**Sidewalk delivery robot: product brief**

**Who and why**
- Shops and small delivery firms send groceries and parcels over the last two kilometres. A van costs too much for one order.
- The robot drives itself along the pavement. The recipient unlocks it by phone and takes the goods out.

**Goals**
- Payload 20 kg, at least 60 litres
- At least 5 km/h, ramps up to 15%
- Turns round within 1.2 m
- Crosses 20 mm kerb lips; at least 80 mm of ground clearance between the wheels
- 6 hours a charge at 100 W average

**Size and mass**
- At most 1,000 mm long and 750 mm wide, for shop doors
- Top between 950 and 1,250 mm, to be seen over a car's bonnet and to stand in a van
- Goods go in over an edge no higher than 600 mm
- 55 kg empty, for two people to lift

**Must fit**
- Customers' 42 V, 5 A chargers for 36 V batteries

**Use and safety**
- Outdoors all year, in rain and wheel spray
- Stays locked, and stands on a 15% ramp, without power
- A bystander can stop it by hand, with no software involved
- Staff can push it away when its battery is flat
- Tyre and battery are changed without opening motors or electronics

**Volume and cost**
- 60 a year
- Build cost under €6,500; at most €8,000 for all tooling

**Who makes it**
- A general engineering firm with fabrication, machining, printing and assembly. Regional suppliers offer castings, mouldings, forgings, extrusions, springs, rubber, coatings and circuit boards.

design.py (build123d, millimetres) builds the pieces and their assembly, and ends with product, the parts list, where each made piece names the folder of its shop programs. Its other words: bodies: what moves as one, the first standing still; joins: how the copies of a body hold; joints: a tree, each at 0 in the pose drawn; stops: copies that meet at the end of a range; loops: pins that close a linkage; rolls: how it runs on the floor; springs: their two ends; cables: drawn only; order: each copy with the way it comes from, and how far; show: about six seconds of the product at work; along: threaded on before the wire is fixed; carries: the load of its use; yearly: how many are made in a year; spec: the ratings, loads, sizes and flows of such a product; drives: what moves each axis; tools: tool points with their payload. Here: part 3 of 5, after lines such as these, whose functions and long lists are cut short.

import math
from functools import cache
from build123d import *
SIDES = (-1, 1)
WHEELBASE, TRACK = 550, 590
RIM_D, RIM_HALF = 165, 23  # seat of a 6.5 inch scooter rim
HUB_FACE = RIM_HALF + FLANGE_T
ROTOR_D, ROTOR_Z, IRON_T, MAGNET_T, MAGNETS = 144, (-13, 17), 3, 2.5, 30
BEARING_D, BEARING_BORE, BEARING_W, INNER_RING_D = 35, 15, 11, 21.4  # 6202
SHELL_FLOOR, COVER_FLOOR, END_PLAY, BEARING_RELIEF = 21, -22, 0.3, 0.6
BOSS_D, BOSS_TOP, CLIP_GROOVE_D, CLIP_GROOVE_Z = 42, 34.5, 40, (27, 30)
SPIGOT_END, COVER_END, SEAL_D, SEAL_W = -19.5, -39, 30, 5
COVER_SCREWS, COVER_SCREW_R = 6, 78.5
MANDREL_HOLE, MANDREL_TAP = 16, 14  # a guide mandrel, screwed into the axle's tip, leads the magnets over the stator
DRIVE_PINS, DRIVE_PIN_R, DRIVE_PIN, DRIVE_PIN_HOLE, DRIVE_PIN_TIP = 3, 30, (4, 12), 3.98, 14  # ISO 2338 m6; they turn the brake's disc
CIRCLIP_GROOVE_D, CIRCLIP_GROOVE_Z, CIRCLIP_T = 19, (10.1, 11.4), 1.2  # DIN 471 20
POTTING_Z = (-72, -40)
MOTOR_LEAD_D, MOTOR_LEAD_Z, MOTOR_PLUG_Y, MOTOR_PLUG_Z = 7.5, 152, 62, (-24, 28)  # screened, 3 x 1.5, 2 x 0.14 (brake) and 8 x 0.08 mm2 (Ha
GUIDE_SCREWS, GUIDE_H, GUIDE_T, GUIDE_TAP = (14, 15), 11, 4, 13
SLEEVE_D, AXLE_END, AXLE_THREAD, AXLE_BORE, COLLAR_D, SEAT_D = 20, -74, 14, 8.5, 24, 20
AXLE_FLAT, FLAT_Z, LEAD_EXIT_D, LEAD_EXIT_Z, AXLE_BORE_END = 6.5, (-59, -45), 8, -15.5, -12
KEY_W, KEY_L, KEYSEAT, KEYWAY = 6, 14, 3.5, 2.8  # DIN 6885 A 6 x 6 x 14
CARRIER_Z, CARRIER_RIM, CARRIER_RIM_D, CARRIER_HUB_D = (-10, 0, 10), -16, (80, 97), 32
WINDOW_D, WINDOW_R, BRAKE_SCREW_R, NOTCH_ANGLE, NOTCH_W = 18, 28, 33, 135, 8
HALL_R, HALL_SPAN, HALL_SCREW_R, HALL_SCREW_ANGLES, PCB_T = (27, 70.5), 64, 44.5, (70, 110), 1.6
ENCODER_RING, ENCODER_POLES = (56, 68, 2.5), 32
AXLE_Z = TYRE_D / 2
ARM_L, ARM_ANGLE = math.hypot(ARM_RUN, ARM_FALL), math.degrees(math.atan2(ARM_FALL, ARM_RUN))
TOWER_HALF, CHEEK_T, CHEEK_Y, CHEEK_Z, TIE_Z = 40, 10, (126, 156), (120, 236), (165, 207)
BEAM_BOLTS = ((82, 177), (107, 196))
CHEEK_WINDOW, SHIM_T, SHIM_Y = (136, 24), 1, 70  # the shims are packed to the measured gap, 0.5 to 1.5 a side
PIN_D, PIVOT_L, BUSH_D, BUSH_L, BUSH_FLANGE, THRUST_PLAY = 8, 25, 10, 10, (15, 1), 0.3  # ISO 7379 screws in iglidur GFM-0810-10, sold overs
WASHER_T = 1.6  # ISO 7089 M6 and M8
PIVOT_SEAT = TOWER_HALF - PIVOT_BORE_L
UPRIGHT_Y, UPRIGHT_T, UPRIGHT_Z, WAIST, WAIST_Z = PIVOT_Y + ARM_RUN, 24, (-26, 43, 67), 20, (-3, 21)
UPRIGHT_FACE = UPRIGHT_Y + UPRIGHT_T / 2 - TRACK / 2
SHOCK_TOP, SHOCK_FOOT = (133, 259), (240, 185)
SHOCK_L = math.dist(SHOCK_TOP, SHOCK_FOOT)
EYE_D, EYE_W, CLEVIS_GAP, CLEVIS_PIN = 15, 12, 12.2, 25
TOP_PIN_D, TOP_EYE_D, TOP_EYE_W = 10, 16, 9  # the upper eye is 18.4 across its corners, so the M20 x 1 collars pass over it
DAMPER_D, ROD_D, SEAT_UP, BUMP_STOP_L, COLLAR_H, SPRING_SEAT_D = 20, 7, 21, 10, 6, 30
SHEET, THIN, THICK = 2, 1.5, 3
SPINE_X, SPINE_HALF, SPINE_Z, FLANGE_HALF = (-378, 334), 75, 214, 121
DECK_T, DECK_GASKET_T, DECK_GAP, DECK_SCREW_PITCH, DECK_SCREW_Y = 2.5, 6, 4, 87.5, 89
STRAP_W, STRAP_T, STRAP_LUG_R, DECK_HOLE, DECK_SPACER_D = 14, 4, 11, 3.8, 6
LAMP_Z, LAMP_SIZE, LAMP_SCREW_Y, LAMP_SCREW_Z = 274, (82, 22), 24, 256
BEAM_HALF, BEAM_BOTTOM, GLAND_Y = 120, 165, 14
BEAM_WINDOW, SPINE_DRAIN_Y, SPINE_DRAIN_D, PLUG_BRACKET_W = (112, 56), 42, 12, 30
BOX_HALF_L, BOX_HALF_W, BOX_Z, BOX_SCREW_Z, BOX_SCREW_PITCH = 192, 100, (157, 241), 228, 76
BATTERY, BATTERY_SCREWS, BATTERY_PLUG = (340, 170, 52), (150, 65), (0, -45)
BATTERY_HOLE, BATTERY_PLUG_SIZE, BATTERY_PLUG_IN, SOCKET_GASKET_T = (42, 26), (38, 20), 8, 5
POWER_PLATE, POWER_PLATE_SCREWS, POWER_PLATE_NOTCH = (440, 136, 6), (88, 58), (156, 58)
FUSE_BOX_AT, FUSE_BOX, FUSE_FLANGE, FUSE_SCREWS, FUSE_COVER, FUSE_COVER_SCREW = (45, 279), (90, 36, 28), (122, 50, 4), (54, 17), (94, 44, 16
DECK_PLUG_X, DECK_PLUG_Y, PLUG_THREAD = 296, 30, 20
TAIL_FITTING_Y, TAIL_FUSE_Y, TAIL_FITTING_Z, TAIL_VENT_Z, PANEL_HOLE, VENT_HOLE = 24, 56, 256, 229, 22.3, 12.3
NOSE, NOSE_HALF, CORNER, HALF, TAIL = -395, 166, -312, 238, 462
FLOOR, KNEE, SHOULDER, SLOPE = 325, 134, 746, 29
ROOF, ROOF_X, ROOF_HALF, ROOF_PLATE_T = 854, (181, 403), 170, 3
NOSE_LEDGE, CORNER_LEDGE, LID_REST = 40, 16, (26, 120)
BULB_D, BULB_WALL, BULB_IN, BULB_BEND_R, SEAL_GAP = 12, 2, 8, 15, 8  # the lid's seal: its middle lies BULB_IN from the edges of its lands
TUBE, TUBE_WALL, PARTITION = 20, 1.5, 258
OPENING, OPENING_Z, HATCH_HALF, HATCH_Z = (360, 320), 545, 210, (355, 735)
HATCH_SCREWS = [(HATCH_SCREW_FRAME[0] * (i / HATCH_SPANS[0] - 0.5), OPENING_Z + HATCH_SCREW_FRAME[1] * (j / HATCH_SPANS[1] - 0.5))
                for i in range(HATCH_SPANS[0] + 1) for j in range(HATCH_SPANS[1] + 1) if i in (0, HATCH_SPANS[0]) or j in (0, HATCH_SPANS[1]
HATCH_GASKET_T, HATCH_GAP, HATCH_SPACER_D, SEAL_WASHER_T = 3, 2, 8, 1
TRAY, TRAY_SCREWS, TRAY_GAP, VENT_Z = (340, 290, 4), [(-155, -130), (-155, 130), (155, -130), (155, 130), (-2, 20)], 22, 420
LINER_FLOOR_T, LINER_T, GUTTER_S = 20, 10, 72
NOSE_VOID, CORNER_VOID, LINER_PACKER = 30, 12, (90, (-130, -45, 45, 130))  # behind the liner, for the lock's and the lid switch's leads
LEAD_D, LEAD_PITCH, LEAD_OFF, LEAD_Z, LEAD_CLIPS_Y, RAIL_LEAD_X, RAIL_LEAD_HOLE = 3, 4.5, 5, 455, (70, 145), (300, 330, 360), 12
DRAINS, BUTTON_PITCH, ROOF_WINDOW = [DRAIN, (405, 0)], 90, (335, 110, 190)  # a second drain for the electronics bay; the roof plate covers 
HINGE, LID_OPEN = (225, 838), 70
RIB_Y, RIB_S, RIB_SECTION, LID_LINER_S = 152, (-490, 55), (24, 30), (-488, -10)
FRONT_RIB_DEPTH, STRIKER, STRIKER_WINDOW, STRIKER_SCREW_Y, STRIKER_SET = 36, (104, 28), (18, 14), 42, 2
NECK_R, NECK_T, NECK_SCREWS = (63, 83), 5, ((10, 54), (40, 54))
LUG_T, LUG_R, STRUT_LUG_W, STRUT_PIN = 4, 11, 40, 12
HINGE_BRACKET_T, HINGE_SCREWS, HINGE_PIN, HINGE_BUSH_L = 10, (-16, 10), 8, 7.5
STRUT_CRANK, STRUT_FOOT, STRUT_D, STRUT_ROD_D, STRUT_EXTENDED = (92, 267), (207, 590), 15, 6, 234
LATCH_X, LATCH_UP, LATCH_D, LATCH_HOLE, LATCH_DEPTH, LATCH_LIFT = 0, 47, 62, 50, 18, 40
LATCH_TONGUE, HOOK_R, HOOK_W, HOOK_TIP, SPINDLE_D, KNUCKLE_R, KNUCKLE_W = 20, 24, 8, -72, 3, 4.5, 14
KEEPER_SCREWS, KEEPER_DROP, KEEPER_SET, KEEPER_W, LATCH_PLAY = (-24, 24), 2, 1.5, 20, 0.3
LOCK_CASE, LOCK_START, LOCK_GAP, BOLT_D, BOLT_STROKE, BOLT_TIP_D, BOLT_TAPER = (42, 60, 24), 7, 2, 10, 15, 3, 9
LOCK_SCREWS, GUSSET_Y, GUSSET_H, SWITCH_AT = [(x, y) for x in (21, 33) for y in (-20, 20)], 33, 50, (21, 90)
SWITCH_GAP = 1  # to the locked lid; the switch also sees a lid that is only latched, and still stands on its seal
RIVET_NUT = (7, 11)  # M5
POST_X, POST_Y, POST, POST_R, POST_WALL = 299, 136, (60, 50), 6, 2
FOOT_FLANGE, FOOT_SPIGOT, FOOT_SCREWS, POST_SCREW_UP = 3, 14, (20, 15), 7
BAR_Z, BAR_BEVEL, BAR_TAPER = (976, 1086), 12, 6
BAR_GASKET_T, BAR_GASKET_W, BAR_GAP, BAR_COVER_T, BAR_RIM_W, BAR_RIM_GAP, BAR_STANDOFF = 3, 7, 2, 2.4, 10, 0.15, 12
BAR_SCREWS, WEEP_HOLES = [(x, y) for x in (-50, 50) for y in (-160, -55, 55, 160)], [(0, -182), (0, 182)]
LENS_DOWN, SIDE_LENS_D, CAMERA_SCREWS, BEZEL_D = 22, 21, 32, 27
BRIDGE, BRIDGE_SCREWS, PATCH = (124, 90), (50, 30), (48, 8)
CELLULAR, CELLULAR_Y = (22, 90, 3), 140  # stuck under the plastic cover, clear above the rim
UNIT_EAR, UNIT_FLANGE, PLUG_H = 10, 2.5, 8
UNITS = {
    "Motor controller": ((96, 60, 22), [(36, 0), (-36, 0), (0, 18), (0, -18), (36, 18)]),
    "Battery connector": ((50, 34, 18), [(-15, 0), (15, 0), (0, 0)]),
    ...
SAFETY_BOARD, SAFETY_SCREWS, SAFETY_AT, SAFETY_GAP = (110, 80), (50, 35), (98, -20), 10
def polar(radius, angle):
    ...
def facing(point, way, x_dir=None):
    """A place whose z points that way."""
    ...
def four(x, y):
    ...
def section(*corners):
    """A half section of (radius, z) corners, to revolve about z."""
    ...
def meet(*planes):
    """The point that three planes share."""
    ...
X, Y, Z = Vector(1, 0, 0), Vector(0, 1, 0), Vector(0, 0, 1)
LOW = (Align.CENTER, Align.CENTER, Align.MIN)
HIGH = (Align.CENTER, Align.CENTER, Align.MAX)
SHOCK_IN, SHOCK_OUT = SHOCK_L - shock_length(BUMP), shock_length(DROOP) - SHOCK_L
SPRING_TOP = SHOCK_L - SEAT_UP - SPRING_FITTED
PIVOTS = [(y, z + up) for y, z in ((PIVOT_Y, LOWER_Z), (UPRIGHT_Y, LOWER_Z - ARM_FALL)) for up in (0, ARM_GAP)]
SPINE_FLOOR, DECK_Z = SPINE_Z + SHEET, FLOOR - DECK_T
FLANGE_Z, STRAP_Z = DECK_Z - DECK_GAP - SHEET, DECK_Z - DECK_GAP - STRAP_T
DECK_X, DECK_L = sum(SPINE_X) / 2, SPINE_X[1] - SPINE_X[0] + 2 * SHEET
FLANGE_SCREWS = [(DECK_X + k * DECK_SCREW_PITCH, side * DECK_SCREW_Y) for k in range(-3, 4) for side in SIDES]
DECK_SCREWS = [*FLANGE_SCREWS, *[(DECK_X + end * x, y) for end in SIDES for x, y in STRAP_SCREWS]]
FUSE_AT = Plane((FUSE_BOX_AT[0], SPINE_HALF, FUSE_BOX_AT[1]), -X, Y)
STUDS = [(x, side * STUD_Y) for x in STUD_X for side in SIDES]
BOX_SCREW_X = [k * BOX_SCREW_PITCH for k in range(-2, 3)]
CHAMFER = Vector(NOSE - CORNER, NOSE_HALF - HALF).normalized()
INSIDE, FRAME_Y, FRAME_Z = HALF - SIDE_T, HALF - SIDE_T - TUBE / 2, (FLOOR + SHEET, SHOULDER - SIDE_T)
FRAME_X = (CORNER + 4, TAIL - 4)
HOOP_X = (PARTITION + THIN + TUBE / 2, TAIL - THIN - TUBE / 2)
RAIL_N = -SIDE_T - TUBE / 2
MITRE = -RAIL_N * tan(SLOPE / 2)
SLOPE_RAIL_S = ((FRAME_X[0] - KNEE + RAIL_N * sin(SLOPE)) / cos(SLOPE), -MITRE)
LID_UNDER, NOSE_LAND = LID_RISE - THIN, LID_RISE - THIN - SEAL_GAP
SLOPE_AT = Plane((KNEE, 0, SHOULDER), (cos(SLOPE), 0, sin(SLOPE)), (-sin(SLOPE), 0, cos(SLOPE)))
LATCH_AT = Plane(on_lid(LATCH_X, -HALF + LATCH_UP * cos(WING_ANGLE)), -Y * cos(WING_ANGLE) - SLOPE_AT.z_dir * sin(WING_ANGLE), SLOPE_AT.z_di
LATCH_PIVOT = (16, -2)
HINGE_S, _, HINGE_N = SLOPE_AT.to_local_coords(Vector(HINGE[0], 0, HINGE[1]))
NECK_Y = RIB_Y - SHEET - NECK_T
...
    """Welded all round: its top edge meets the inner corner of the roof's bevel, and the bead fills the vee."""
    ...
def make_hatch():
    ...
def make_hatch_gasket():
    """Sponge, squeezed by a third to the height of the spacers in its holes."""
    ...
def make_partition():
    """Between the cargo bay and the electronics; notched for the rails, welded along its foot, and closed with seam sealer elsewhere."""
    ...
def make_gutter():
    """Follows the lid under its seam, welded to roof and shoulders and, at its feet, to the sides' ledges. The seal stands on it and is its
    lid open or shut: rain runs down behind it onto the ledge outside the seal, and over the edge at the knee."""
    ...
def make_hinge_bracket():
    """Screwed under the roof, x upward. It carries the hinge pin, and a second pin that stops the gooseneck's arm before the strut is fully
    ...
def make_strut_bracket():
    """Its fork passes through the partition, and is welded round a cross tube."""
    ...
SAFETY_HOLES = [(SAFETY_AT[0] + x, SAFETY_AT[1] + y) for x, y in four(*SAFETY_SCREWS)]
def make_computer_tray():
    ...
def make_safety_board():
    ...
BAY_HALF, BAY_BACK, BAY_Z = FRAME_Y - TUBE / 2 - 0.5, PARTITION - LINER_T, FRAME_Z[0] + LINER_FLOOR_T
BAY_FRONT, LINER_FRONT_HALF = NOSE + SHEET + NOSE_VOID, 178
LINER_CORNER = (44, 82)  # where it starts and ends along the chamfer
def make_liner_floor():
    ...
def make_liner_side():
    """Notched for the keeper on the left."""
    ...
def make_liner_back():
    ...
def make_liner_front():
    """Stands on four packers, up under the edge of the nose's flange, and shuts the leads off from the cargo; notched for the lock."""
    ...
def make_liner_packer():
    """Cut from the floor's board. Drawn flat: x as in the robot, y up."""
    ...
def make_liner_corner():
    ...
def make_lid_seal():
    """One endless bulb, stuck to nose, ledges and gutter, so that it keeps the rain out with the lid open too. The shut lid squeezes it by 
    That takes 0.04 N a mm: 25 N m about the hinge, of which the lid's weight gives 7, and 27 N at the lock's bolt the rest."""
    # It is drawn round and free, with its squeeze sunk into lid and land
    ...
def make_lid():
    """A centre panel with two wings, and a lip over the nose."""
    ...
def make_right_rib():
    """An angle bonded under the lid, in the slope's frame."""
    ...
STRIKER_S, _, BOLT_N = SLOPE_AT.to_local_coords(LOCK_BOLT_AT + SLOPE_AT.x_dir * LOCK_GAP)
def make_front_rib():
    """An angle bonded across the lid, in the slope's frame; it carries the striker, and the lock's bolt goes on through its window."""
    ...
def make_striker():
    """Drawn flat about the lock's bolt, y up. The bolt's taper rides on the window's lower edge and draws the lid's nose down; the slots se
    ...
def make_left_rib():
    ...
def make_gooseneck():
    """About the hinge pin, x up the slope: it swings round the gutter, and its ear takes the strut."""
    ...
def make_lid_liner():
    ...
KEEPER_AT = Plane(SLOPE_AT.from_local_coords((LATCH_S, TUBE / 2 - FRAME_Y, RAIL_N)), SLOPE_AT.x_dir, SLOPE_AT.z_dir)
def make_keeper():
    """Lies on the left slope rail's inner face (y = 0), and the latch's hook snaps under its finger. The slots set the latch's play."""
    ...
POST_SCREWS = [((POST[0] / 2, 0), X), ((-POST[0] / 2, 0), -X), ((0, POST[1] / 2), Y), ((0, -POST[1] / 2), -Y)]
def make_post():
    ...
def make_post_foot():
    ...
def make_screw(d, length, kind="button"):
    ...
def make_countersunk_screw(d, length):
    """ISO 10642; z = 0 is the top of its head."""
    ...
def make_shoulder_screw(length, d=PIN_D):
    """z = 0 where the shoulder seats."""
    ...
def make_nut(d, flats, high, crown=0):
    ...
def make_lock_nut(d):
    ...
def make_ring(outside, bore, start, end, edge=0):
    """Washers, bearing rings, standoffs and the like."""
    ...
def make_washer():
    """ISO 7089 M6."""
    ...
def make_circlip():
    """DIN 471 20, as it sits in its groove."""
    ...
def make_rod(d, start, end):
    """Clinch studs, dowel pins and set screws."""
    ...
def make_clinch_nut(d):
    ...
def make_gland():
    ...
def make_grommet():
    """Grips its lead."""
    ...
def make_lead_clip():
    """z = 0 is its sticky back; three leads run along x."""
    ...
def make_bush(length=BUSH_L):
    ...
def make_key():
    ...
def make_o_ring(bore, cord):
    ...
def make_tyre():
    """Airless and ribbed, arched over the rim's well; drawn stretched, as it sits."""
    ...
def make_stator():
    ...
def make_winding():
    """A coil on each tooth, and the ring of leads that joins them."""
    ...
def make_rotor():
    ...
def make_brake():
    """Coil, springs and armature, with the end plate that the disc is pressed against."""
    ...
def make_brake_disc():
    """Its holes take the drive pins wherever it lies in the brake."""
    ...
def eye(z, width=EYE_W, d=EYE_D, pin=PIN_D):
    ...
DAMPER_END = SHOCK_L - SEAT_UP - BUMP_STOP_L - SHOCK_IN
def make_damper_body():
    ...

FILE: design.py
@cache
def make_damper_rod():
    piston, seat, r = DAMPER_END - 6 - SHOCK_OUT, SHOCK_L - SEAT_UP, DAMPER_D / 2 - 2.04
    with BuildPart() as rod:
        revolve(section((0, piston - 8), (r, piston - 8), (r, piston), (ROD_D / 2, piston), (ROD_D / 2, seat), (SPRING_SEAT_D / 2, seat), (SPRING_SEAT_D / 2, seat + 2.5),
                        (5, seat + 4), (5, SHOCK_L - 5), (0, SHOCK_L - 5)), Axis.Z)
        add(eye(SHOCK_L))
    return rod.part


STRUT_TUBE_L, STRUT_EYE_W = STRUT_L - 24, 10


@cache
def make_strut_tube():
    r, rod = STRUT_D / 2, STRUT_ROD_D / 2 + 0.04
    with BuildPart() as body:
        revolve(section((0, 5), (4, 5), (4, 22), (r, 25), (r, STRUT_TUBE_L), (rod, STRUT_TUBE_L), (rod, STRUT_TUBE_L - 20), (r - 1, STRUT_TUBE_L - 20), (r - 1, 27), (0, 27)), Axis.Z)
        add(eye(0, STRUT_EYE_W))
    return body.part


@cache
def make_strut_rod():
    piston, r = STRUT_TUBE_L - 20 - STRUT_STROKE, STRUT_D / 2 - 1.04
    with BuildPart() as rod:
        revolve(section((0, piston - 5), (r, piston - 5), (r, piston), (STRUT_ROD_D / 2, piston), (STRUT_ROD_D / 2, STRUT_L - 5), (0, STRUT_L - 5)), Axis.Z)
        add(eye(STRUT_L, STRUT_EYE_W))
    return rod.part


# ---------------------------------------------------------------- bought: latch; x toward the wing's edge, z out of the lid


def ring_outline(more=0):
    """The pull ring's outline: a disc with a tongue toward its pivot."""
    with BuildSketch() as outline:
        Circle(22 + more)
        with Locations((22 + more, 0)):
            Rectangle(20, LATCH_TONGUE + 2 * more, align=(Align.MAX, Align.CENTER))
        with Locations([(11 + more, side * (LATCH_TONGUE / 2 + more + 15)) for side in SIDES]):
            RectangleRounded(40, 30, 6, align=(Align.MIN, Align.CENTER), mode=Mode.SUBTRACT)
    return outline.sketch


def hook_tunnel(radius):
    """Round the spindle, and open wide enough below for the hook's swing. x and y from the pivot."""
    with BuildSketch() as outline:
        Circle(radius)
        Polygon((radius, 0), polar(radius, 135), (-radius * math.sqrt(2) - LATCH_DEPTH, -LATCH_DEPTH), (radius, -LATCH_DEPTH), align=None)
    return outline.sketch


@cache
def make_latch_cup():
    """A closed cup, whose floor slopes so that it drains over the rim. The hook hangs in a dry tunnel under its knuckle, and only the spindle goes through, in two O-rings."""
    r, (u, z) = LATCH_HOLE / 2, LATCH_PIVOT
    pivot = Plane((u, 0, z), X, -Y)
    with BuildPart() as pocket:
        extrude(Pos(0, 0, 2 - LATCH_DEPTH) * ring_outline(0.6), amount=LATCH_DEPTH + 2)
        with BuildSketch(pivot):
            Polygon((-KNUCKLE_R * math.sqrt(2) - LATCH_DEPTH, -LATCH_DEPTH), (r, -LATCH_DEPTH), (r, -z - 0.3), (-KNUCKLE_R * math.sqrt(2) - z - 0.3, -z - 0.3), align=None)
        extrude(amount=r, both=True, mode=Mode.SUBTRACT)
        with Locations(pivot):
            Cylinder(KNUCKLE_R + 0.5, LATCH_TONGUE + 1.2)
        extrude(pivot * hook_tunnel(KNUCKLE_R), amount=KNUCKLE_W / 2, both=True, mode=Mode.SUBTRACT)
        with Locations((u + KNUCKLE_R + 0.5, 0)):
            Box(r, 2 * r, 2 * r, align=(Align.MIN, Align.CENTER, Align.CENTER), mode=Mode.SUBTRACT)
    with BuildPart() as cup:
        revolve(section((0, -LATCH_DEPTH), (r - 2, -LATCH_DEPTH), (r, 2 - LATCH_DEPTH), (r, 0), (LATCH_D / 2, 0), (LATCH_D / 2, 1), (LATCH_D / 2 - 3, 3), (0, 3)), Axis.Z)
        add(pocket.part, mode=Mode.SUBTRACT)
        extrude(pivot * hook_tunnel(KNUCKLE_R - 1.5), amount=HOOK_W / 2 + 0.5, both=True, mode=Mode.SUBTRACT)
        with Locations(pivot):
            Cylinder(SPINDLE_D / 2 + 0.05, KNUCKLE_W, mode=Mode.SUBTRACT)
            with Locations([(0, 0, side * (KNUCKLE_W - 1.3) / 2) for side in SIDES]):
                Cylinder(SPINDLE_D / 2 + 0.8, 1.3, mode=Mode.SUBTRACT)
    return cup.part


@cache
def make_latch_ring():
    """Ring, spindle and hook. Lifting the ring swings the hook out from under the keeper."""
    u, z = LATCH_PIVOT
    pivot = Plane((u, 0, z), X, -Y)
    with BuildPart() as ring:
        with BuildSketch():
            add(ring_outline())
            with Locations((-7, 0)):
                Ellipse(11, 16, mode=Mode.SUBTRACT)
            with Locations((u, 0)):
                Rectangle(10, 30, align=(Align.MIN, Align.CENTER), mode=Mode.SUBTRACT)
        extrude(amount=2.5)
        with Locations(pivot):
            Cylinder(KNUCKLE_R, LATCH_TONGUE)
            Box(2 * KNUCKLE_R + 3, 4 * KNUCKLE_R, KNUCKLE_W + 0.6, mode=Mode.SUBTRACT)
            Cylinder(SPINDLE_D / 2, LATCH_TONGUE)
        with BuildSketch(pivot):
            Circle(2.5)
            Polygon((-2.5, 0), (-4.4, -HOOK_R - 5), (2, -HOOK_R - 5), polar(HOOK_R, HOOK_TIP), (0, -HOOK_R), (2.5, 0), align=None)
        extrude(amount=HOOK_W / 2, both=True)
    return ring.part


@cache
def make_lock_case():
    """z = 0 is the face that is screwed under the nose's flange."""
    length, width, height = LOCK_CASE
    with BuildPart() as case:
        with Locations((LOCK_START + length / 2, 0)):
            Box(length, width, height, align=HIGH)
        with Locations(LOCK_SCREWS):
            Hole(4 / 2, 8)
        with Locations(facing((LOCK_START + length, 0, -height / 2), -X)):
            add(make_rod(BOLT_D + 0.1, 0, 14), mode=Mode.SUBTRACT)
            add(make_rod(BOLT_D + 2.1, 14, 24 + BOLT_STROKE), mode=Mode.SUBTRACT)
    return case.part


@cache
def make_lock_bolt():
    """The lock's motor draws it out of the striker, and drives it home when the lid switch reports the lid latched again.
    Its taper catches a nose that stands up to 3.8 proud, and draws it down onto the seal with 25 N."""
    r = BOLT_D / 2
    with BuildPart() as bolt:
        revolve(section((0, -BOLT_STROKE), (BOLT_TIP_D / 2, -BOLT_STROKE), (r, BOLT_TAPER - BOLT_STROKE), (r, 14), (r + 1, 14), (r + 1, 24), (0, 24)), Axis.Z)
    return bolt.part


@cache
def make_release_tag():
    """On the end of the lock's release cord."""
    with BuildPart() as tag:
        revolve(section((0, 0), (3, 0), (3, -12), (8, -20), (8, -25), (0, -25)), Axis.Z)
    return tag.part


@cache
def make_lid_rest():
    with BuildPart() as rest:
        revolve(section((0, -8), (2, -8), (2.5, -7.5), (2.5, 0), (5, 0), (5, SEAL_GAP - 1), (4, SEAL_GAP), (0, SEAL_GAP)), Axis.Z)
    return rest.part


# ---------------------------------------------------------------- bought: electrics


@cache
def make_unit(name):
    """A cased unit on its flange, with a keyed plug in each socket."""
    (length, width, height), plugs = UNITS[name]
    with BuildPart() as unit:
        with BuildSketch():
            RectangleRounded(length + 2 * UNIT_EAR, width, 3)
            with Locations(unit_holes(name)):
                Circle(CLEARANCE[4] / 2, mode=Mode.SUBTRACT)
        extrude(amount=UNIT_FLANGE)
        Box(length, width, height, align=LOW)
        if name == "Computer":
            with Locations((-10, 0, height)), GridLocations(8, 0, 12, 1):
                Box(2, 60, 14, align=LOW)
        if name == "Battery connector":
            Box(*[size + 0.6 for size in BATTERY_PLUG_SIZE], BATTERY_PLUG_IN + 2, align=LOW, mode=Mode.SUBTRACT)
        with Locations([(x, y, height) for x, y in plugs]):
            Box(10, 8, PLUG_H, align=LOW)
            Box(3, 10, PLUG_H - 2, align=LOW)
    return unit.part


BATTERY_TOP = SPINE_FLOOR + POWER_PLATE[2] + BATTERY_PLUG_IN - BOX_Z[0] - THIN


@cache
def make_battery():
    """Its plug goes up through the spine's floor into a floating connector, so the pack comes out with its tray."""
    with BuildPart() as pack:
        with BuildSketch():
            RectangleRounded(*BATTERY[:2], 8)
        extrude(amount=BATTERY[2])
        chamfer(pack.edges().group_by(Axis.Z)[-1], 3)
        with Locations(BATTERY_PLUG):
            Box(*BATTERY_PLUG_SIZE, BATTERY_TOP, align=LOW)
        chamfer(pack.edges().group_by(Axis.Z)[-1], 2)
        with Locations(four(*BATTERY_SCREWS)):
            Cylinder(5 / 2, 10, align=LOW, mode=Mode.SUBTRACT)
    return pack.part

@cache
def make_lamp():
    """The lens stands in the nose plate's window; z = 0 is the plate's back."""
    drop = LAMP_SCREW_Z - LAMP_Z
    with BuildPart() as lamp:
        with BuildSketch():
            RectangleRounded(LAMP_SIZE[0] - 0.6, LAMP_SIZE[1] - 0.6, 2.5)
        extrude(amount=SHEET)
        with Locations((0, -4, 0)):
            Box(LAMP_SIZE[0] + 10, LAMP_SIZE[1] + 18, 14, align=HIGH)
        with Locations([(side * LAMP_SCREW_Y, drop, 0) for side in SIDES]):
            Hole(3 / 2, 8)
    return lamp.part


# Panel fittings: thread, its length, and the (radius, z) outline of what stands in front of the panel.
# Each is sold with a gasket under its flange, which is drawn as part of it
FITTINGS = {
    "Front camera": (22, 32, [(BEZEL_D / 2, 0), (BEZEL_D / 2, 2), (BEZEL_D / 2 - 2, 3), (8, 3), (7, 1.5), (4, 3), (0, 3.5)]),
    "Stop button": (22, 44, [(15, 0), (15, 8), (10, 10), (10, 18), (20, 18), (20, 25), (14, 30), (0, 31)]),
    "Brake release key switch": (22, 44, [(14, 0), (14, 7), (12, 9), (0, 9)]),
    "Lid switch": (8, 20, [(6.5, 0), (6.5, 3), (4, 3), (4, SEAL_GAP - SWITCH_GAP), (0, SEAL_GAP - SWITCH_GAP)]),
    "Isolator": (22, 36, [(17, 0), (17, 5), (12, 7), (12, 12), (0, 12)]),
    "Charge socket": (22, 24, [(15, 0), (15, 3), (13, 3), (13, 12), (0, 12)]),
    **dict.fromkeys(("Deck connector", "Signal connector"), (PLUG_THREAD, 18, [(12, 0), (12, 4), (9, 4), (9, 8), (11.5, 8), (11.5, 24), (8, 28), (6, 42), (0, 42)])),
    "Drain": (PLUG_THREAD, 13, [(14, 0), (13, 1), (0, 1)]),
    "Branch fuse": (12, 34, [(8, 0), (8, 3), (6.5, 3), (6.5, 11), (0, 11)]),
    "Vent": (12, 10, [(8.5, 0), (8.5, 6), (7, 7.5), (0, 7.5)]),
}


@cache
def make_fitting(name):
    d, length, front = FITTINGS[name]
    with BuildPart() as fitting:
        revolve(section((0, -length), (d / 2 - 0.8, -length), (d / 2, 0.8 - length), (d / 2, 0), *front), Axis.Z)
        if name == "Isolator":
            with Locations((0, 0, 12)):
                Box(8, 36, 12, align=LOW)
        if name == "Brake release key switch":
            with Locations((0, 0, 9)):
                Box(2, 9, 20, align=HIGH, mode=Mode.SUBTRACT)
        if name == "Drain":
            Hole(14 / 2)
    return fitting.part


@cache
def make_drain_cap():
    """Clamps the drain from below; a flap inside lets water out and no spray in."""
    with BuildPart() as cap:
        revolve(section((PLUG_THREAD / 2, 0), (23, 0), (23, 14), (19, 18), (4, 18), (4, 15), (PLUG_THREAD / 2, 13)), Axis.Z)
    return cap.part


@cache
def make_motor_plug():
    """A bulkhead socket and its plug, screwed together; z = 0 is the bracket's face. The motor comes off without opening the spine, and its own half,
    11.5 across, passes through the axle's nut."""
    # The lead ends in the plug's two halves; it is drawn unbroken, with the pair as a sleeve round it
    lead, (back, front) = MOTOR_LEAD_D / 2, MOTOR_PLUG_Z
    with BuildPart() as pair:
        revolve(section((lead, back), (lead + 1, back), (6.5, -16), (6.5, -10), (GLAND_D / 2, -9), (GLAND_D / 2, 0), (10, 0), (10, 3), (7.5, 3), (7.5, 13), (5.75, 13), (5.75, 18),
                        (lead + 1, front), (lead, front)), Axis.Z)
    return pair.part


FUSE_PLUGS = {name: (16 * column, 9 * row) for row, names in ((1, ("front right", "logic", "plus", "main out", "rear right")), (-1, ("front left", "minus", "main in", "", "rear left")))
              for column, name in zip(range(2, -3, -1), names) if name}


@cache
def make_fuse_box():
    """z = 0 is the outside of the spine's wall: the fuses stand outside, under the cover, and the plugs inside."""
    # It is sold with gaskets under its flange and its cover, which are drawn as part of it
    length, width, depth = FUSE_BOX
    with BuildPart() as box:
        with BuildSketch():
            RectangleRounded(*FUSE_FLANGE[:2], 5)
            with Locations(four(*FUSE_SCREWS)):
                Circle(CLEARANCE[4] / 2, mode=Mode.SUBTRACT)
        extrude(amount=FUSE_FLANGE[2])
        with BuildSketch():
            RectangleRounded(length, width, 4)
        extrude(amount=-depth)
        with Locations([(x, y, -depth) for x, y in FUSE_PLUGS.values()]):
            Box(10, 8, PLUG_H, align=HIGH)
        with Locations((0, 0, FUSE_FLANGE[2])):
            with Locations([(side * FUSE_COVER_SCREW, 0) for side in SIDES]):
                Hole(4 / 2, 11)
            with Locations((0, 9)):
                Box(42, 14, 8, align=LOW)  # the main fuse
            with Locations((0, -9)), GridLocations(15, 0, 4, 1):
                Box(11, 4, 9, align=LOW)  # a blade fuse for each controller
    return box.part


@cache
def make_fuse_cover():
    length, width, height = FUSE_COVER
    with BuildPart() as cover:
        with BuildSketch():
            RectangleRounded(length, width, 5)
            with Locations([(side * FUSE_COVER_SCREW, 0) for side in SIDES]):
                Circle(CLEARANCE[4] / 2, mode=Mode.SUBTRACT)
        extrude(amount=height)
        Box(2 * FUSE_COVER_SCREW - 12, width - 6, height - 2, align=LOW, mode=Mode.SUBTRACT)
    return cover.part


@cache
def make_duckbill():
    """Sits by its groove in the spine's floor, whose top is z = 0: water runs out between its lips, and spray presses them shut."""
    r = SPINE_DRAIN_D / 2
    with BuildPart() as valve:
        revolve(section((4, 0.6), (r + 2, 0.6), (r + 2, 0), (r, 0), (r, -SHEET), (r + 1, -SHEET), (r - 1, -7), (1.5, -16), (0, -16), (0, -14), (4, -6)), Axis.Z)
    return valve.part


@cache
def make_side_camera():
    """A 38 square board camera; z = 0 is the wall's inside."""
    r = SIDE_LENS_D / 2
    with BuildPart() as camera:
        Box(38, 38, 16, align=HIGH)
        revolve(section((0, 0), (r, 0), (r, 3), (7.5, 3), (7, 2), (4, 3), (0, 3.4)), Axis.Z)
        with Locations(four(CAMERA_SCREWS / 2, CAMERA_SCREWS / 2)):
            Hole(3 / 2, 7)
    return camera.part


@cache
def make_satellite_antenna():
    with BuildPart() as puck:
        Cylinder(PATCH[0] / 2, PATCH[1], align=LOW)
        fillet(puck.edges().sort_by(Axis.Z)[-1], 2)
        Cylinder(4, 6, align=HIGH)
    return puck.part


@cache
def make_cellular_antenna():
    """A flat dipole; z = 0 is its sticky back."""
    with BuildPart() as strip:
        with BuildSketch():
            RectangleRounded(*CELLULAR[:2], 4)
        extrude(amount=-CELLULAR[2])
        Cylinder(4, 2 * CELLULAR[2], align=HIGH)
    return strip.part


# ---------------------------------------------------------------- places

CORNER_NAMES = ("front left", "front right", "rear left", "rear right")
CORNERS = [Pos(end * WHEELBASE / 2, 0, 0) * Rot(0, 0, turn) for end in SIDES for turn in (180, 0)]
WHEELS = [corner * Pos(0, TRACK / 2, AXLE_Z) * Rot(-90, 0, 0) for corner in CORNERS]
SHOCKS = [corner * facing((0, *SHOCK_TOP), (0, SHOCK_FOOT[0] - SHOCK_TOP[0], SHOCK_FOOT[1] - SHOCK_TOP[1]), X) for corner in CORNERS]
STRUTS = [facing(STRUT_TOP + Y * side * (STRUT_Y - STRUT_PIN / 2), STRUT_BASE - STRUT_TOP, Y) for side in SIDES]
DOWN, FLAT = Rot(180, 0, 0), Plane.YZ.location
MOTOR_PLUGS = [corner * facing((0, MOTOR_PLUG_Y, MOTOR_LEAD_Z), Y, -X) for corner in CORNERS]
GUIDES = [corner * facing((0, UPRIGHT_Y - UPRIGHT_T / 2, AXLE_Z), -Y, X) for corner in CORNERS]
FUSE_PLACE = FUSE_AT.location
POWER_AT = Pos(0, 0, SPINE_FLOOR + POWER_PLATE[2])
TRAY_AT = facing((PARTITION + TRAY_GAP + TRAY[2], 0, OPENING_Z), X, Y)
SAFETY_PLACE = TRAY_AT * Pos(*SAFETY_AT, SAFETY_GAP - TRAY[2])
BAR_AT = Pos(POST_X, 0, BAR_Z[0])
BAR_HALVES = [BAR_AT * Rot(0, 0, turn) for turn in (0, 180)]
FEET = [Pos(POST_X, side * POST_Y, z) * turn for z, turn in zip(POST_Z, (Rot(0, 0, 0), DOWN)) for side in SIDES]
SLOPE_PLACE, LATCH_PLACE = SLOPE_AT.location, LATCH_AT.location
KEEPER_FIXINGS = [KEEPER_AT.location * facing((s, 0, -KEEPER_DROP), Y) for s in KEEPER_SCREWS]
LOCK_PLACE, SWITCH_PLACE = NOSE_TOP.location * Pos(0, 0, -SHEET), NOSE_TOP.location * Pos(SWITCH_AT)
HINGE_PINS = [HINGE, (HINGE[0] + LID_STOP[0], HINGE[1] + LID_STOP[1])]
LID_RESTS = [NOSE_TOP.location * Pos(LID_REST[0], side * LID_REST[1]) for side in SIDES]
BOLT_PLACE = facing(LOCK_BOLT_AT, -SLOPE_AT.x_dir)
TAIL_FITTINGS = [facing((SPINE_X[1] + SHEET, side * TAIL_FITTING_Y, TAIL_FITTING_Z), X, Y) for side in SIDES]
TAIL_FUSES = [facing((SPINE_X[1] + SHEET, side * TAIL_FUSE_Y, TAIL_FITTING_Z), X) for side in SIDES]
CROSS_TUBES = [*[(x, z) for z in (FRAME_Z[0] + TUBE / 2, FRAME_Z[1] - TUBE / 2) for x in HOOP_X], (HOOP_X[0], STRUT_FOOT[1])]
DECK_PLUGS = [Pos(DECK_PLUG_X, side * DECK_PLUG_Y, FLOOR) for side in SIDES]
LAMP_AT = facing((SPINE_X[0], 0, LAMP_Z), -X, -Y)
VENTS = [(facing((TAIL + HATCH_GAP + THIN, 0, VENT_Z), X), THIN), (facing((SPINE_X[1] + SHEET, 0, TAIL_VENT_Z), X), SHEET)]  # and the panel's thickness
STRIKER_PLACE = SLOPE_PLACE * Pos(STRIKER_S, 0, BOLT_N) * FLAT
STRIKER_FIXINGS = [STRIKER_PLACE * Pos(side * STRIKER_SCREW_Y, 0) for side in SIDES]
BRIDGE_AT, CELLULAR_AT = BAR_AT * Pos(0, 0, BAR_H), Vector(0, -CELLULAR_Y, BAR_H + BAR_STANDOFF - SHEET)
POST_GROMMETS = [[half * Pos(0, -POST_Y, z) for z in (POST_Z[0] + FOOT_SPIGOT - BAR_Z[0], THIN)] for half in BAR_HALVES]
RAIL_GROMMETS = [Pos(x, FRAME_Y, FRAME_Z[1] - TUBE + TUBE_WALL) * DOWN for x in RAIL_LEAD_X]
RELEASE_TAG_AT = Pos(RAIL_LEAD_X[0] + 20, FRAME_Y - 20, OPENING_Z + 110)
# The leads' way: along the nose's front and its right chamfer, and up into the open end of the slope rail
LEAD_WALLS = [Plane((NOSE, NOSE_HALF, 0), z_dir=inward).offset(SHEET + LEAD_OFF) for inward in (X, (-CHAMFER.Y, CHAMFER.X, 0))]
LEAD_BENDS = [meet(*LEAD_WALLS, Plane.XY.offset(LEAD_Z)), meet(LEAD_WALLS[1], Plane.XZ.offset(4 - FRAME_Y), SLOPE_AT.offset(RAIL_N))]
LEAD_CLIPS = [*[facing((NOSE + SHEET, y, LEAD_Z), X, Y) for y in LEAD_CLIPS_Y],
              facing((LEAD_BENDS[0] + LEAD_BENDS[1]) / 2 - LEAD_WALLS[1].z_dir * LEAD_OFF, LEAD_WALLS[1].z_dir, LEAD_BENDS[1] - LEAD_BENDS[0])]
SEALED_SCREWS = [*[facing((TAIL + HATCH_GAP + THIN, y, z), X) for y, z in HATCH_SCREWS], *[BAR_AT * Pos(x, y, BAR_H + BAR_GAP + BAR_COVER_H) for x, y in BAR_SCREWS]]
LINER_CORNERS = [facing(Vector(NOSE, side * NOSE_HALF, BAY_Z) + along * sum(LINER_CORNER) / 2 + along.cross(Z) * side * (SHEET + CORNER_VOID), along.cross(Z) * side, along * side)
                 for side in SIDES for along in [Vector(-CHAMFER.X, -side * CHAMFER.Y)]]


def each(frames, *places):
    return [frame * place for frame in frames for place in places]


def circle(radius, count, z, start=0):
    return [Pos(*polar(radius, start + 360 * k / count), z) for k in range(count)]


def outward(x, points):
    """On both sides of a corner, pointing away from its middle."""
    return [facing((side * x, y, z), X * side) for side in SIDES for y, z in points]


def sideways(x, y, z, way=1):
    """On both sides of the robot, pointing outward, or with way = -1 inward."""
    return [facing((x, side * y, z), Y * side * way) for side in SIDES]


def units(places, name):
    return [place for unit, place in places if unit == name]


if __name__ == "__main__":
    assembly = Compound(children=[
        # chassis
        Location() * make_spine(),  # Spine-1
        Pos(SPINE_X[0] - SHEET, 0, 0) * FLAT * make_nose_plate(),  # Nose plate-1
        Pos(SPINE_X[1], 0, 0) * FLAT * make_tail_plate(),  # Tail plate-1
        *[Pos(DECK_X, 0, STRAP_Z) * Rot(0, 0, turn) * make_end_strap() for turn in (180, 0)],  # End strap
        *[Pos(x, y, FLANGE_Z) * DOWN * make_clinch_nut(3) for x, y in FLANGE_SCREWS],  # Deck nut
        *[p * make_clinch_nut(4) for p in each([FUSE_PLACE * Pos(0, 0, -SHEET)], *[Pos(at) * DOWN for at in four(*FUSE_SCREWS)])],  # Fuse box nut
        *[Pos(end * WHEELBASE / 2, 0, 0) * Rot(0, 0, 90) * make_axle_beam() for end in SIDES],  # Axle beam
        *[p * make_plug_bracket() for p in each(MOTOR_PLUGS, Pos(0, 0, -SHEET))],  # Plug bracket
        *[Rot(0, 0, turn) * make_box_rail() for turn in (180, 0)],  # Box rail
        *[p * make_clinch_nut(5) for x in BOX_SCREW_X for p in sideways(x, BOX_HALF_W - 2 * THIN, BOX_SCREW_Z, -1)],  # Box nut
        Location() * make_battery_tray(),  # Battery tray-1
        *[p * make_screw(5, 8) for x in BOX_SCREW_X for p in sideways(x, BOX_HALF_W, BOX_SCREW_Z)],  # Box screw, thread lock
        Pos(0, 0, BOX_Z[0] + THIN) * make_battery(),  # Battery-1
        Pos(*BATTERY_PLUG, BOX_Z[0] + THIN + BATTERY[2]) * make_socket_gasket(),  # Socket gasket-1
        *[Pos(x, y, BOX_Z[0]) * DOWN * make_screw(5, 10) for x, y in four(*BATTERY_SCREWS)],  # Battery screw, locking patch
        Pos(0, 0, SPINE_FLOOR) * make_power_plate(),  # Power plate-1
        *[Pos(x, y, SPINE_Z) * DOWN * make_screw(5, 8) for x, y in four(*POWER_PLATE_SCREWS)],  # Power plate screw, thread lock
        *[POWER_AT * p * make_unit("Motor controller") for p in units(POWER_UNITS, "Motor controller")],  # Motor controller
        *[POWER_AT * p * make_unit("Battery connector") for p in units(POWER_UNITS, "Battery connector")],  # Battery connector
        *[POWER_AT * p * make_unit("Contactor") for p in units(POWER_UNITS, "Contactor")],  # Contactor
        *[POWER_AT * p * make_unit("Inertial unit") for p in units(POWER_UNITS, "Inertial unit")],  # Inertial unit
        *[POWER_AT * p * make_unit("Charge diode") for p in units(POWER_UNITS, "Charge diode")],  # Charge diode
        *[POWER_AT * p * Pos(0, 0, UNIT_FLANGE) * make_screw(4, 8) for p in unit_screws(POWER_UNITS)],  # Power unit screw, thread lock
        *[p * make_gland() for p in each(CORNERS, Pos(0, GLAND_Y, SPINE_Z) * DOWN)],  # Gland
        *[p * make_nut(GLAND_D, 20, 5) for p in each(CORNERS, Pos(0, GLAND_Y, SPINE_FLOOR))],  # Gland nut
        *[p * make_duckbill() for p in each(CORNERS, Pos(0, SPINE_DRAIN_Y, SPINE_FLOOR))],  # Spine drain
        *[p * make_motor_plug() for p in MOTOR_PLUGS],  # Motor plug
        *[p * make_nut(GLAND_D, 20, 5) for p in each(MOTOR_PLUGS, Pos(0, 0, -SHEET) * DOWN)],  # Plug nut
        FUSE_PLACE * make_fuse_box(),  # Fuse box-1
        *[FUSE_PLACE * Pos(x, y, FUSE_FLANGE[2]) * make_screw(4, 10) for x, y in four(*FUSE_SCREWS)],  # Fuse box screw, thread lock
        FUSE_PLACE * Pos(0, 0, FUSE_FLANGE[2]) * make_fuse_cover(),  # Fuse cover-1
        *[FUSE_PLACE * Pos(side * FUSE_COVER_SCREW, 0, FUSE_FLANGE[2] + FUSE_COVER[2]) * make_screw(4, 25) for side in SIDES],  # Fuse cover screw
        LAMP_AT * make_lamp(),  # Lamp-1
        *[LAMP_AT * Pos(side * LAMP_SCREW_Y, LAMP_SCREW_Z - LAMP_Z, SHEET) * make_screw(3, 8) for side in SIDES],  # Lamp screw
        TAIL_FITTINGS[0] * make_fitting("Isolator"),  # Isolator-1
        TAIL_FITTINGS[1] * make_fitting("Charge socket"),  # Charge socket-1
        *[p * make_nut(22, 27, 4) for p in each(TAIL_FITTINGS, Pos(0, 0, -SHEET) * DOWN) + each(BUTTONS, Pos(0, 0, -THIN) * DOWN)],  # Panel nut
        *[p * make_fitting("Branch fuse") for p in TAIL_FUSES],  # Branch fuse
        *[p * Pos(0, 0, -SHEET) * DOWN * make_nut(12, 15, 4) for p in TAIL_FUSES],  # Fuse nut
        Pos(0, 0, DECK_Z - (DECK_GAP + DECK_GASKET_T) / 2) * make_deck_gasket(),  # Deck gasket-1
        *[Pos(x, y, FLANGE_Z + SHEET) * make_ring(12, 6.4, 0, DECK_GAP) for x, y in STUDS],  # Deck spacer
        *[Pos(x, y, FLANGE_Z + SHEET) * make_ring(DECK_SPACER_D, 3.2, 0, DECK_GAP) for x, y in DECK_SCREWS],  # Deck screw spacer
        Pos(0, 0, DECK_Z) * make_deck(),  # Deck-1
        *[Pos(x, y, FLOOR) * make_countersunk_screw(3, 12) for x, y in DECK_SCREWS],  # Deck screw, thread lock
        DECK_PLUGS[0] * make_fitting("Deck connector"),  # Deck connector-1
        DECK_PLUGS[1] * make_fitting("Signal connector"),  # Signal connector-1
        *[p * make_nut(PLUG_THREAD, 24, 4) for p in each(DECK_PLUGS, Pos(0, 0, -DECK_T) * DOWN)],  # Connector nut
        # suspension
        *[p * make_tower_cheek() for p in each(CORNERS[1::2], Pos(-TOWER_HALF, 0, 0) * FLAT, Pos(TOWER_HALF - CHEEK_T, 0, 0) * FLAT)],  # Tower cheek
        *[p * make_tower_shim() for p in each(CORNERS, Pos(-TOWER_HALF - SHIM_T, 0, 0) * FLAT, Pos(TOWER_HALF, 0, 0) * FLAT)],  # Tower shim
        *[p * make_screw(8, 14, "cap") for p in each(CORNERS, *outward(BEAM_OUT, BEAM_BOLTS))],  # Beam screw, thread lock
        *[p * make_pivot_bar() for p in each(CORNERS, *[facing((0, y, z), X) for y, z in PIVOTS[:2]])],  # Pivot bar
        *[p * make_lower_arm() for p in each(CORNERS, Pos(0, *PIVOTS[0]) * Rot(-ARM_ANGLE, 0, 0))],  # Lower arm
        *[p * make_upper_arm() for p in each(CORNERS, Pos(0, *PIVOTS[1]) * Rot(-ARM_ANGLE, 0, 0))],  # Upper arm
        *[p * make_bush() for p in each(CORNERS, *outward(TOWER_HALF + THRUST_PLAY, PIVOTS[0::2]))],  # Lower bush
        *[p * make_bush() for p in each(CORNERS, *outward(TOWER_HALF + THRUST_PLAY, PIVOTS[1::2]))],  # Upper bush
        *[p * make_shoulder_screw(PIVOT_L) for p in each(CORNERS, *outward(PIVOT_SEAT, PIVOTS[:2]))],  # Inner pivot screw, thread lock
        *[p * make_shoulder_screw(PIVOT_L) for p in each(CORNERS, *outward(PIVOT_SEAT, PIVOTS[2:]))],  # Outer pivot screw, thread lock
        *[p * make_upright() for p in each(CORNERS, Pos(0, UPRIGHT_Y, AXLE_Z))],  # Upright
        *[p * make_lead_guide() for p in GUIDES],  # Lead guide
        *[p * make_screw(4, 25) for p in each(GUIDES, *[Pos(side * GUIDE_SCREWS[0], GUIDE_SCREWS[1], GUIDE_H + GUIDE_T) for side in SIDES])],  # Guide screw, thread lock
        *[p * make_damper_body() for p in SHOCKS],  # Damper body
        *[p * make_damper_rod() for p in SHOCKS],  # Damper rod
        *[p * make_ring(16, ROD_D, 0, BUMP_STOP_L) for p in each(SHOCKS, Pos(0, 0, SHOCK_L - SEAT_UP - BUMP_STOP_L))],  # Bump stop
        *[p * make_spring() for p in each(SHOCKS, Pos(0, 0, SPRING_TOP))],  # Spring
        *[p * make_spring_collar() for p in each(SHOCKS, Pos(0, 0, SPRING_TOP - COLLAR_H), Pos(0, 0, SPRING_TOP - 2 * COLLAR_H))],  # Spring collar
        *[p * make_shock_spacer() for p in each(CORNERS, *outward(TOP_EYE_W / 2 + 0.1, [SHOCK_TOP]))],  # Shock spacer
        *[p * make_shoulder_screw(2 * TOWER_HALF, TOP_PIN_D) for p in each(CORNERS, facing((TOWER_HALF, *SHOCK_TOP), -X))],  # Shock top screw
        *[p * make_ring(16, 8.4, 0, WASHER_T) for p in each(CORNERS, facing((TOWER_HALF, *SHOCK_TOP), X))],  # Shock washer
        *[p * make_lock_nut(8) for p in each(CORNERS, facing((TOWER_HALF + WASHER_T, *SHOCK_TOP), X))],  # Shock nut
        *[p * make_shoulder_screw(CLEVIS_PIN) for p in each(CORNERS, facing((CLEVIS_GAP / 2, *SHOCK_FOOT), -X))],  # Shock foot screw, thread lock
        # hub motors
        *[p * make_axle() for p in WHEELS],  # Axle
        *[p * make_nut(AXLE_THREAD, 21, 7) for p in each(WHEELS, Pos(0, 0, UPRIGHT_FACE - UPRIGHT_T) * DOWN)],  # Axle nut, thread lock
        *[p * make_rod(8, -16, 0) for p in each(CORNERS, Pos(0, UPRIGHT_Y, AXLE_Z - AXLE_FLAT - 16) * DOWN)],  # Axle set screw, thread lock
        *[p * make_axle_sleeve() for p in each(WHEELS, Pos(0, 0, UPRIGHT_FACE))],  # Axle sleeve
        *[p * make_key() for p in each(WHEELS, Pos(0, SEAT_D / 2 - KEYSEAT, 0))],  # Key
        *[p * make_stator_carrier() for p in WHEELS],  # Stator carrier
        *[p * make_circlip() for p in each(WHEELS, Pos(0, 0, CIRCLIP_GROOVE_Z[0] + 0.05))],  # Circlip
        *[p * make_ring(AXLE_BORE - 0.04, MOTOR_LEAD_D, *POTTING_Z) for p in WHEELS],  # Lead potting
        *[p * make_stator() for p in WHEELS],  # Stator
        *[p * make_winding() for p in WHEELS],  # Winding
        *[p * make_hall_board() for p in each(WHEELS, Pos(0, 0, CARRIER_RIM - PCB_T))],  # Hall board
        *[p * make_screw(3, 6) for p in each(WHEELS, *[Pos(*polar(HALL_SCREW_R, a), CARRIER_RIM - PCB_T) * DOWN for a in HALL_SCREW_ANGLES])],  # Hall board screw, thread lock
        *[p * make_brake() for p in WHEELS],  # Brake
        *[p * make_brake_disc() for p in WHEELS],  # Brake disc
        *[p * DOWN * make_screw(4, 16) for p in each(WHEELS, *circle(BRAKE_SCREW_R, 3, CARRIER_Z[0], 30))],  # Brake screw, thread lock
        *[p * make_ring(INNER_RING_D, BEARING_BORE, 0, BEARING_W, 0.6) for p in each(WHEELS, Pos(0, 0, COVER_FLOOR - BEARING_W), Pos(0, 0, SHELL_FLOOR + END_PLAY))],  # Bearing inner ring
        *[p * make_ring(BEARING_D, INNER_RING_D + 0.2, 0, BEARING_W, 0.6) for p in each(WHEELS, Pos(0, 0, COVER_FLOOR - BEARING_W), Pos(0, 0, SHELL_FLOOR + END_PLAY))],  # Bearing outer ring
        *[p * make_hub_shell() for p in WHEELS],  # Hub shell
        *[p * make_rotor() for p in WHEELS],  # Rotor
        *[p * make_hub_cover() for p in WHEELS],  # Hub cover
        *[p * make_o_ring(ROTOR_D, 1.5) for p in each(WHEELS, Pos(0, 0, 0.6 - RIM_HALF))],  # Cover O-ring
        *[p * make_ring(SEAL_D, SLEEVE_D, 0, SEAL_W) for p in each(WHEELS, Pos(0, 0, COVER_END + 0.5))],  # Lip seal
        *[p * make_ring(ENCODER_RING[1], ENCODER_RING[0], 0, ENCODER_RING[2]) for p in each(WHEELS, Pos(0, 0, COVER_FLOOR))],  # Encoder ring
        *[p * DOWN * make_screw(4, 12) for p in each(WHEELS, *circle(COVER_SCREW_R, COVER_SCREWS, -HUB_FACE))],  # Cover screw, thread lock
        *[p * make_rod(DRIVE_PIN[0], 0, DRIVE_PIN[1]) for p in each(WHEELS, *circle(DRIVE_PIN_R, DRIVE_PINS, DRIVE_PIN_TIP))],  # Drive pin
        *[p * make_tyre() for p in WHEELS],  # Tyre
        *[p * make_rim_ring() for p in each(WHEELS, Pos(0, 0, HUB_FACE))],  # Rim ring
        *[p * make_countersunk_screw(4, 12) for p in each(WHEELS, *circle(COVER_SCREW_R, COVER_SCREWS, HUB_FACE))],  # Rim screw, locking patch
        *[p * make_rod(2 * MANDREL_HOLE, 0, 0.5) for p in each(WHEELS, Pos(0, 0, BOSS_TOP))],  # Boss patch
        *[p * make_wheel_disc() for p in each(WHEELS, Pos(0, 0, HUB_FACE))],  # Wheel disc
        *[p * make_disc_clip() for p in WHEELS],  # Disc clip
        # body frame and shell
        *[Pos(FRAME_X[0], side * FRAME_Y, FRAME_Z[0] + TUBE / 2) * make_floor_rail() for side in SIDES],  # Floor rail
        *[Pos(x, TUBE / 2 - FRAME_Y, z) * Rot(0, 0, 90) * make_cross_tube() for x, z in CROSS_TUBES],  # Cross tube
        *[Pos(x, side * FRAME_Y, BAY_Z) * Rot(0, -90, 0) * make_frame_pillar() for x in HOOP_X for side in SIDES],  # Frame pillar

        *[facing((FRAME_X[0] + TUBE / 2, side * FRAME_Y, BAY_Z), X, Z) * make_front_stub() for side in SIDES],  # Front stub
        *[Pos(KNEE + MITRE, side * FRAME_Y, FRAME_Z[1] - TUBE / 2) * make_top_rail() for side in SIDES],  # Top rail
        *[SLOPE_PLACE * Pos(SLOPE_RAIL_S[0], side * FRAME_Y, RAIL_N) * make_slope_rail() for side in SIDES],  # Slope rail
        Pos(0, 0, FLOOR) * make_body_floor(),  # Body floor-1
        *[Pos(x, y, FLOOR + SHEET) * DOWN * make_rod(6, 0, 55) for x, y in STUDS],  # Body stud
        *[Pos(x, y, FLANGE_Z) * DOWN * make_washer() for x, y in STUDS],  # Body washer
        *[Pos(x, y, FLANGE_Z - WASHER_T) * DOWN * make_lock_nut(6) for x, y in STUDS],  # Body nut
        *[Pos(x, y, FLOOR + SHEET) * make_fitting("Drain") for x, y in DRAINS],  # Drain
        *[Pos(x, y, FLOOR) * DOWN * make_drain_cap() for x, y in DRAINS],  # Drain cap
        Location() * make_left_side(),  # Left side-1
        Location() * make_right_side(),  # Right side-1
        Location() * make_nose(),  # Nose-1
        Location() * make_roof_cap(),  # Roof cap-1
        Pos(0, 0, ROOF) * make_roof_plate(),  # Roof plate-1
        Location() * make_gutter(),  # Gutter-1
        Pos(PARTITION, 0, 0) * FLAT * make_partition(),  # Partition-1
        Pos(TAIL - THIN, 0, 0) * FLAT * make_rear_wall(),  # Rear wall-1
        *[facing((TAIL - THIN, y, z), -X) * make_clinch_nut(4) for y, z in HATCH_SCREWS],  # Hatch nut
        Pos(TAIL, 0, 0) * FLAT * make_hatch_gasket(),  # Hatch gasket-1
        Pos(TAIL + HATCH_GAP, 0, 0) * FLAT * make_hatch(),  # Hatch-1
        *[facing((TAIL, y, z), X) * make_ring(HATCH_SPACER_D, 4.3, 0, HATCH_GAP) for y, z in HATCH_SCREWS],  # Hatch spacer
        *[p * make_ring(9, 4, 0, SEAL_WASHER_T) for p in SEALED_SCREWS],  # Sealing washer
        *[p * Pos(0, 0, SEAL_WASHER_T) * make_screw(4, 10) for p in SEALED_SCREWS[:len(HATCH_SCREWS)]],  # Hatch screw
        *[p * make_fitting("Vent") for p, _ in VENTS],  # Vent
        *[p * Pos(0, 0, -t) * DOWN * make_nut(12, 15, 4) for p, t in VENTS],  # Vent nut
        BUTTONS[0] * make_fitting("Stop button"),  # Stop button-1
        BUTTONS[1] * make_fitting("Brake release key switch"),  # Brake release key switch-1
        # liner, seal and keeper
        Pos(0, 0, FRAME_Z[0]) * make_liner_floor(),  # Liner floor-1
        *[facing((0, y, 0), -Y, X) * make_liner_side() for y in (LINER_T - BAY_HALF - 0.5, BAY_HALF + 0.5)],  # Liner side
        Pos(BAY_BACK, 0, 0) * FLAT * make_liner_back(),  # Liner back-1
        Pos(BAY_FRONT, 0, BAY_Z) * FLAT * make_liner_front(),  # Liner front-1
        *[p * make_liner_corner() for p in LINER_CORNERS],  # Liner corner
        *[facing((NOSE + SHEET, y, BAY_Z), -Y, X) * make_liner_packer() for y in LINER_PACKER[1]],  # Liner packer
        Location() * make_lid_seal(),  # Lid seal-1
        *[p * make_lid_rest() for p in LID_RESTS],  # Lid rest
        *[p * make_clinch_nut(5) for p in each(LID_RESTS, Pos(0, 0, -SHEET) * DOWN)],  # Rest nut
        KEEPER_AT.location * make_keeper(),  # Keeper-1
        *[facing((0, side * GUSSET_Y, 0), -Y, X) * make_lock_gusset() for side in SIDES],  # Lock gusset
        LOCK_PLACE * make_lock_case(),  # Lock case-1
        BOLT_PLACE * make_lock_bolt(),  # Lock bolt-1
        *[NOSE_TOP.location * Pos(p) * make_screw(4, 8) for p in LOCK_SCREWS],  # Lock screw, thread lock
        SWITCH_PLACE * make_fitting("Lid switch"),  # Lid switch-1
        SWITCH_PLACE * Pos(0, 0, -SHEET) * DOWN * make_nut(8, 13, 4),  # Switch nut-1
        *[p * make_ring(RIVET_NUT[0], 5, -RIVET_NUT[1], 0) for p in KEEPER_FIXINGS],  # Rivet nut
        *[p * Pos(0, 0, SHEET) * make_screw(5, 12) for p in KEEPER_FIXINGS],  # Keeper screw, thread lock
        *[p * make_lead_clip() for p in LEAD_CLIPS],  # Lead clip
        *[p * make_grommet() for p in RAIL_GROMMETS],  # Grommet
        RELEASE_TAG_AT * make_release_tag(),  # Release tag-1
        # lid
        Location() * make_lid(),  # Lid-1
        SLOPE_PLACE * make_left_rib(),  # Left rib-1
        SLOPE_PLACE * make_right_rib(),  # Right rib-1
        SLOPE_PLACE * make_front_rib(),  # Front rib-1
        STRIKER_PLACE * make_striker(),  # Striker-1
        *[p * DOWN * make_screw(5, 8) for p in STRIKER_FIXINGS],  # Striker screw, thread lock
        *[p * Pos(0, 0, 2 * SHEET) * make_clinch_nut(5) for p in STRIKER_FIXINGS],  # Striker nut
        SLOPE_PLACE * Pos(sum(LID_LINER_S) / 2, 0, LID_UNDER - LINER_T) * make_lid_liner(),  # Lid liner-1
        *[SLOPE_PLACE * facing((HINGE_S, y, HINGE_N), -Y, X) * make_gooseneck() for y in (-NECK_Y, NECK_Y + NECK_T)],  # Gooseneck
        *[SLOPE_PLACE * p * make_screw(5, 10) for s, n in NECK_SCREWS for p in sideways(s, NECK_Y, n, -1)],  # Gooseneck screw, thread lock
        *[SLOPE_PLACE * p * make_clinch_nut(5) for s, n in NECK_SCREWS for p in sideways(s, RIB_Y, n)],  # Gooseneck nut
        *[p * make_bush(HINGE_BUSH_L) for p in sideways(HINGE[0], NECK_Y + NECK_T + BUSH_FLANGE[1], HINGE[1], -1)],  # Hinge bush
        *[facing(HINGE_AT + Y * side * (HINGE_Y + HINGE_BRACKET_T / 2), Y, Z) * make_hinge_bracket() for side in SIDES],  # Hinge bracket
        *[Pos(x, y, ROOF + ROOF_PLATE_T) * make_countersunk_screw(4, 16) for x, y in HINGE_HOLES],  # Hinge bracket screw, thread lock
        *[p * make_shoulder_screw(HINGE_PIN) for x, z in HINGE_PINS for p in sideways(x, HINGE_Y, z, -1)],  # Hinge screw, thread lock
        *[facing(STRUT_BASE + Y * side * STRUT_LUG_Y, Y, X) * make_strut_bracket() for side in SIDES],  # Strut bracket
        *[p * make_strut_tube() for p in STRUTS],  # Strut tube
        *[p * make_strut_rod() for p in STRUTS],  # Strut rod
        *[p * make_shoulder_screw(STRUT_PIN) for pin in (STRUT_TOP, STRUT_BASE) for p in sideways(pin.X, STRUT_Y, pin.Z, -1)],  # Strut screw
        *[p * make_nut(6, 10, 5.2) for pin, y in ((STRUT_TOP, NECK_Y + NECK_T), (STRUT_BASE, STRUT_Y + LUG_T)) for p in sideways(pin.X, y, pin.Z)],  # Strut nut, thread lock
        LATCH_PLACE * make_latch_cup(),  # Latch cup-1
        LATCH_PLACE * make_latch_ring(),  # Latch ring-1
        *[LATCH_PLACE * p * make_o_ring(SPINDLE_D, 1) for p in sideways(LATCH_PIVOT[0], (KNUCKLE_W - 1.3) / 2, LATCH_PIVOT[1])],  # Latch O-ring
        LATCH_PLACE * make_ring(57, LATCH_HOLE, -THIN - 5, -THIN),  # Latch nut-1
        # electronics bay
        *[facing((PARTITION, y, OPENING_Z + z), X) * make_ring(STANDOFF[5], 5, 0, TRAY_GAP) for y, z in TRAY_SCREWS],  # Tray standoff
        TRAY_AT * Pos(0, 0, -TRAY[2]) * make_computer_tray(),  # Computer tray-1
        *[TRAY_AT * Pos(p) * make_screw(5, 12) for p in TRAY_SCREWS],  # Tray screw, thread lock
        *[TRAY_AT * p * make_unit("Computer") for p in units(TRAY_UNITS, "Computer")],  # Computer
        *[TRAY_AT * p * make_unit("Modem") for p in units(TRAY_UNITS, "Modem")],  # Modem
        *[TRAY_AT * p * make_unit("Satellite receiver") for p in units(TRAY_UNITS, "Satellite receiver")],  # Satellite receiver
        *[TRAY_AT * p * make_unit("Converter 12 V") for p in units(TRAY_UNITS, "Converter 12 V")],  # Converter 12 V
        *[TRAY_AT * p * make_unit("Converter 5 V") for p in units(TRAY_UNITS, "Converter 5 V")],  # Converter 5 V
        *[TRAY_AT * p * make_unit("Standby battery") for p in units(TRAY_UNITS, "Standby battery")],  # Standby battery
        *[TRAY_AT * p * Pos(0, 0, UNIT_FLANGE) * make_screw(4, 8) for p in unit_screws(TRAY_UNITS)],  # Tray unit screw, thread lock
        *[TRAY_AT * Pos(x, y, -TRAY[2]) * make_ring(STANDOFF[3], 3, 0, SAFETY_GAP) for x, y in SAFETY_HOLES],  # Board standoff
        SAFETY_PLACE * make_safety_board(),  # Safety board-1
        *[SAFETY_PLACE * Pos(x, y, PCB_T) * make_screw(3, 8) for x, y in four(*SAFETY_SCREWS)],  # Board screw, thread lock
        # camera bar
        *[p * make_post() for p in FEET[:2]],  # Post
        *[p * make_post_foot() for p in FEET],  # Post foot
        *[p * make_screw(4, 10) for p in each(FEET, *[facing((*at, POST_SCREW_UP), way) for at, way in POST_SCREWS])],  # Post screw, thread lock
        *[p * make_screw(5, 25) for p in each(FEET[:2], *[Pos(x, y, FOOT_SPIGOT) for x, y in four(*FOOT_SCREWS)])],  # Roof screw, thread lock
        *[Pos(x, y, ROOF - THIN) * DOWN * make_clinch_nut(5) for x, y in ROOF_HOLES],  # Roof nut
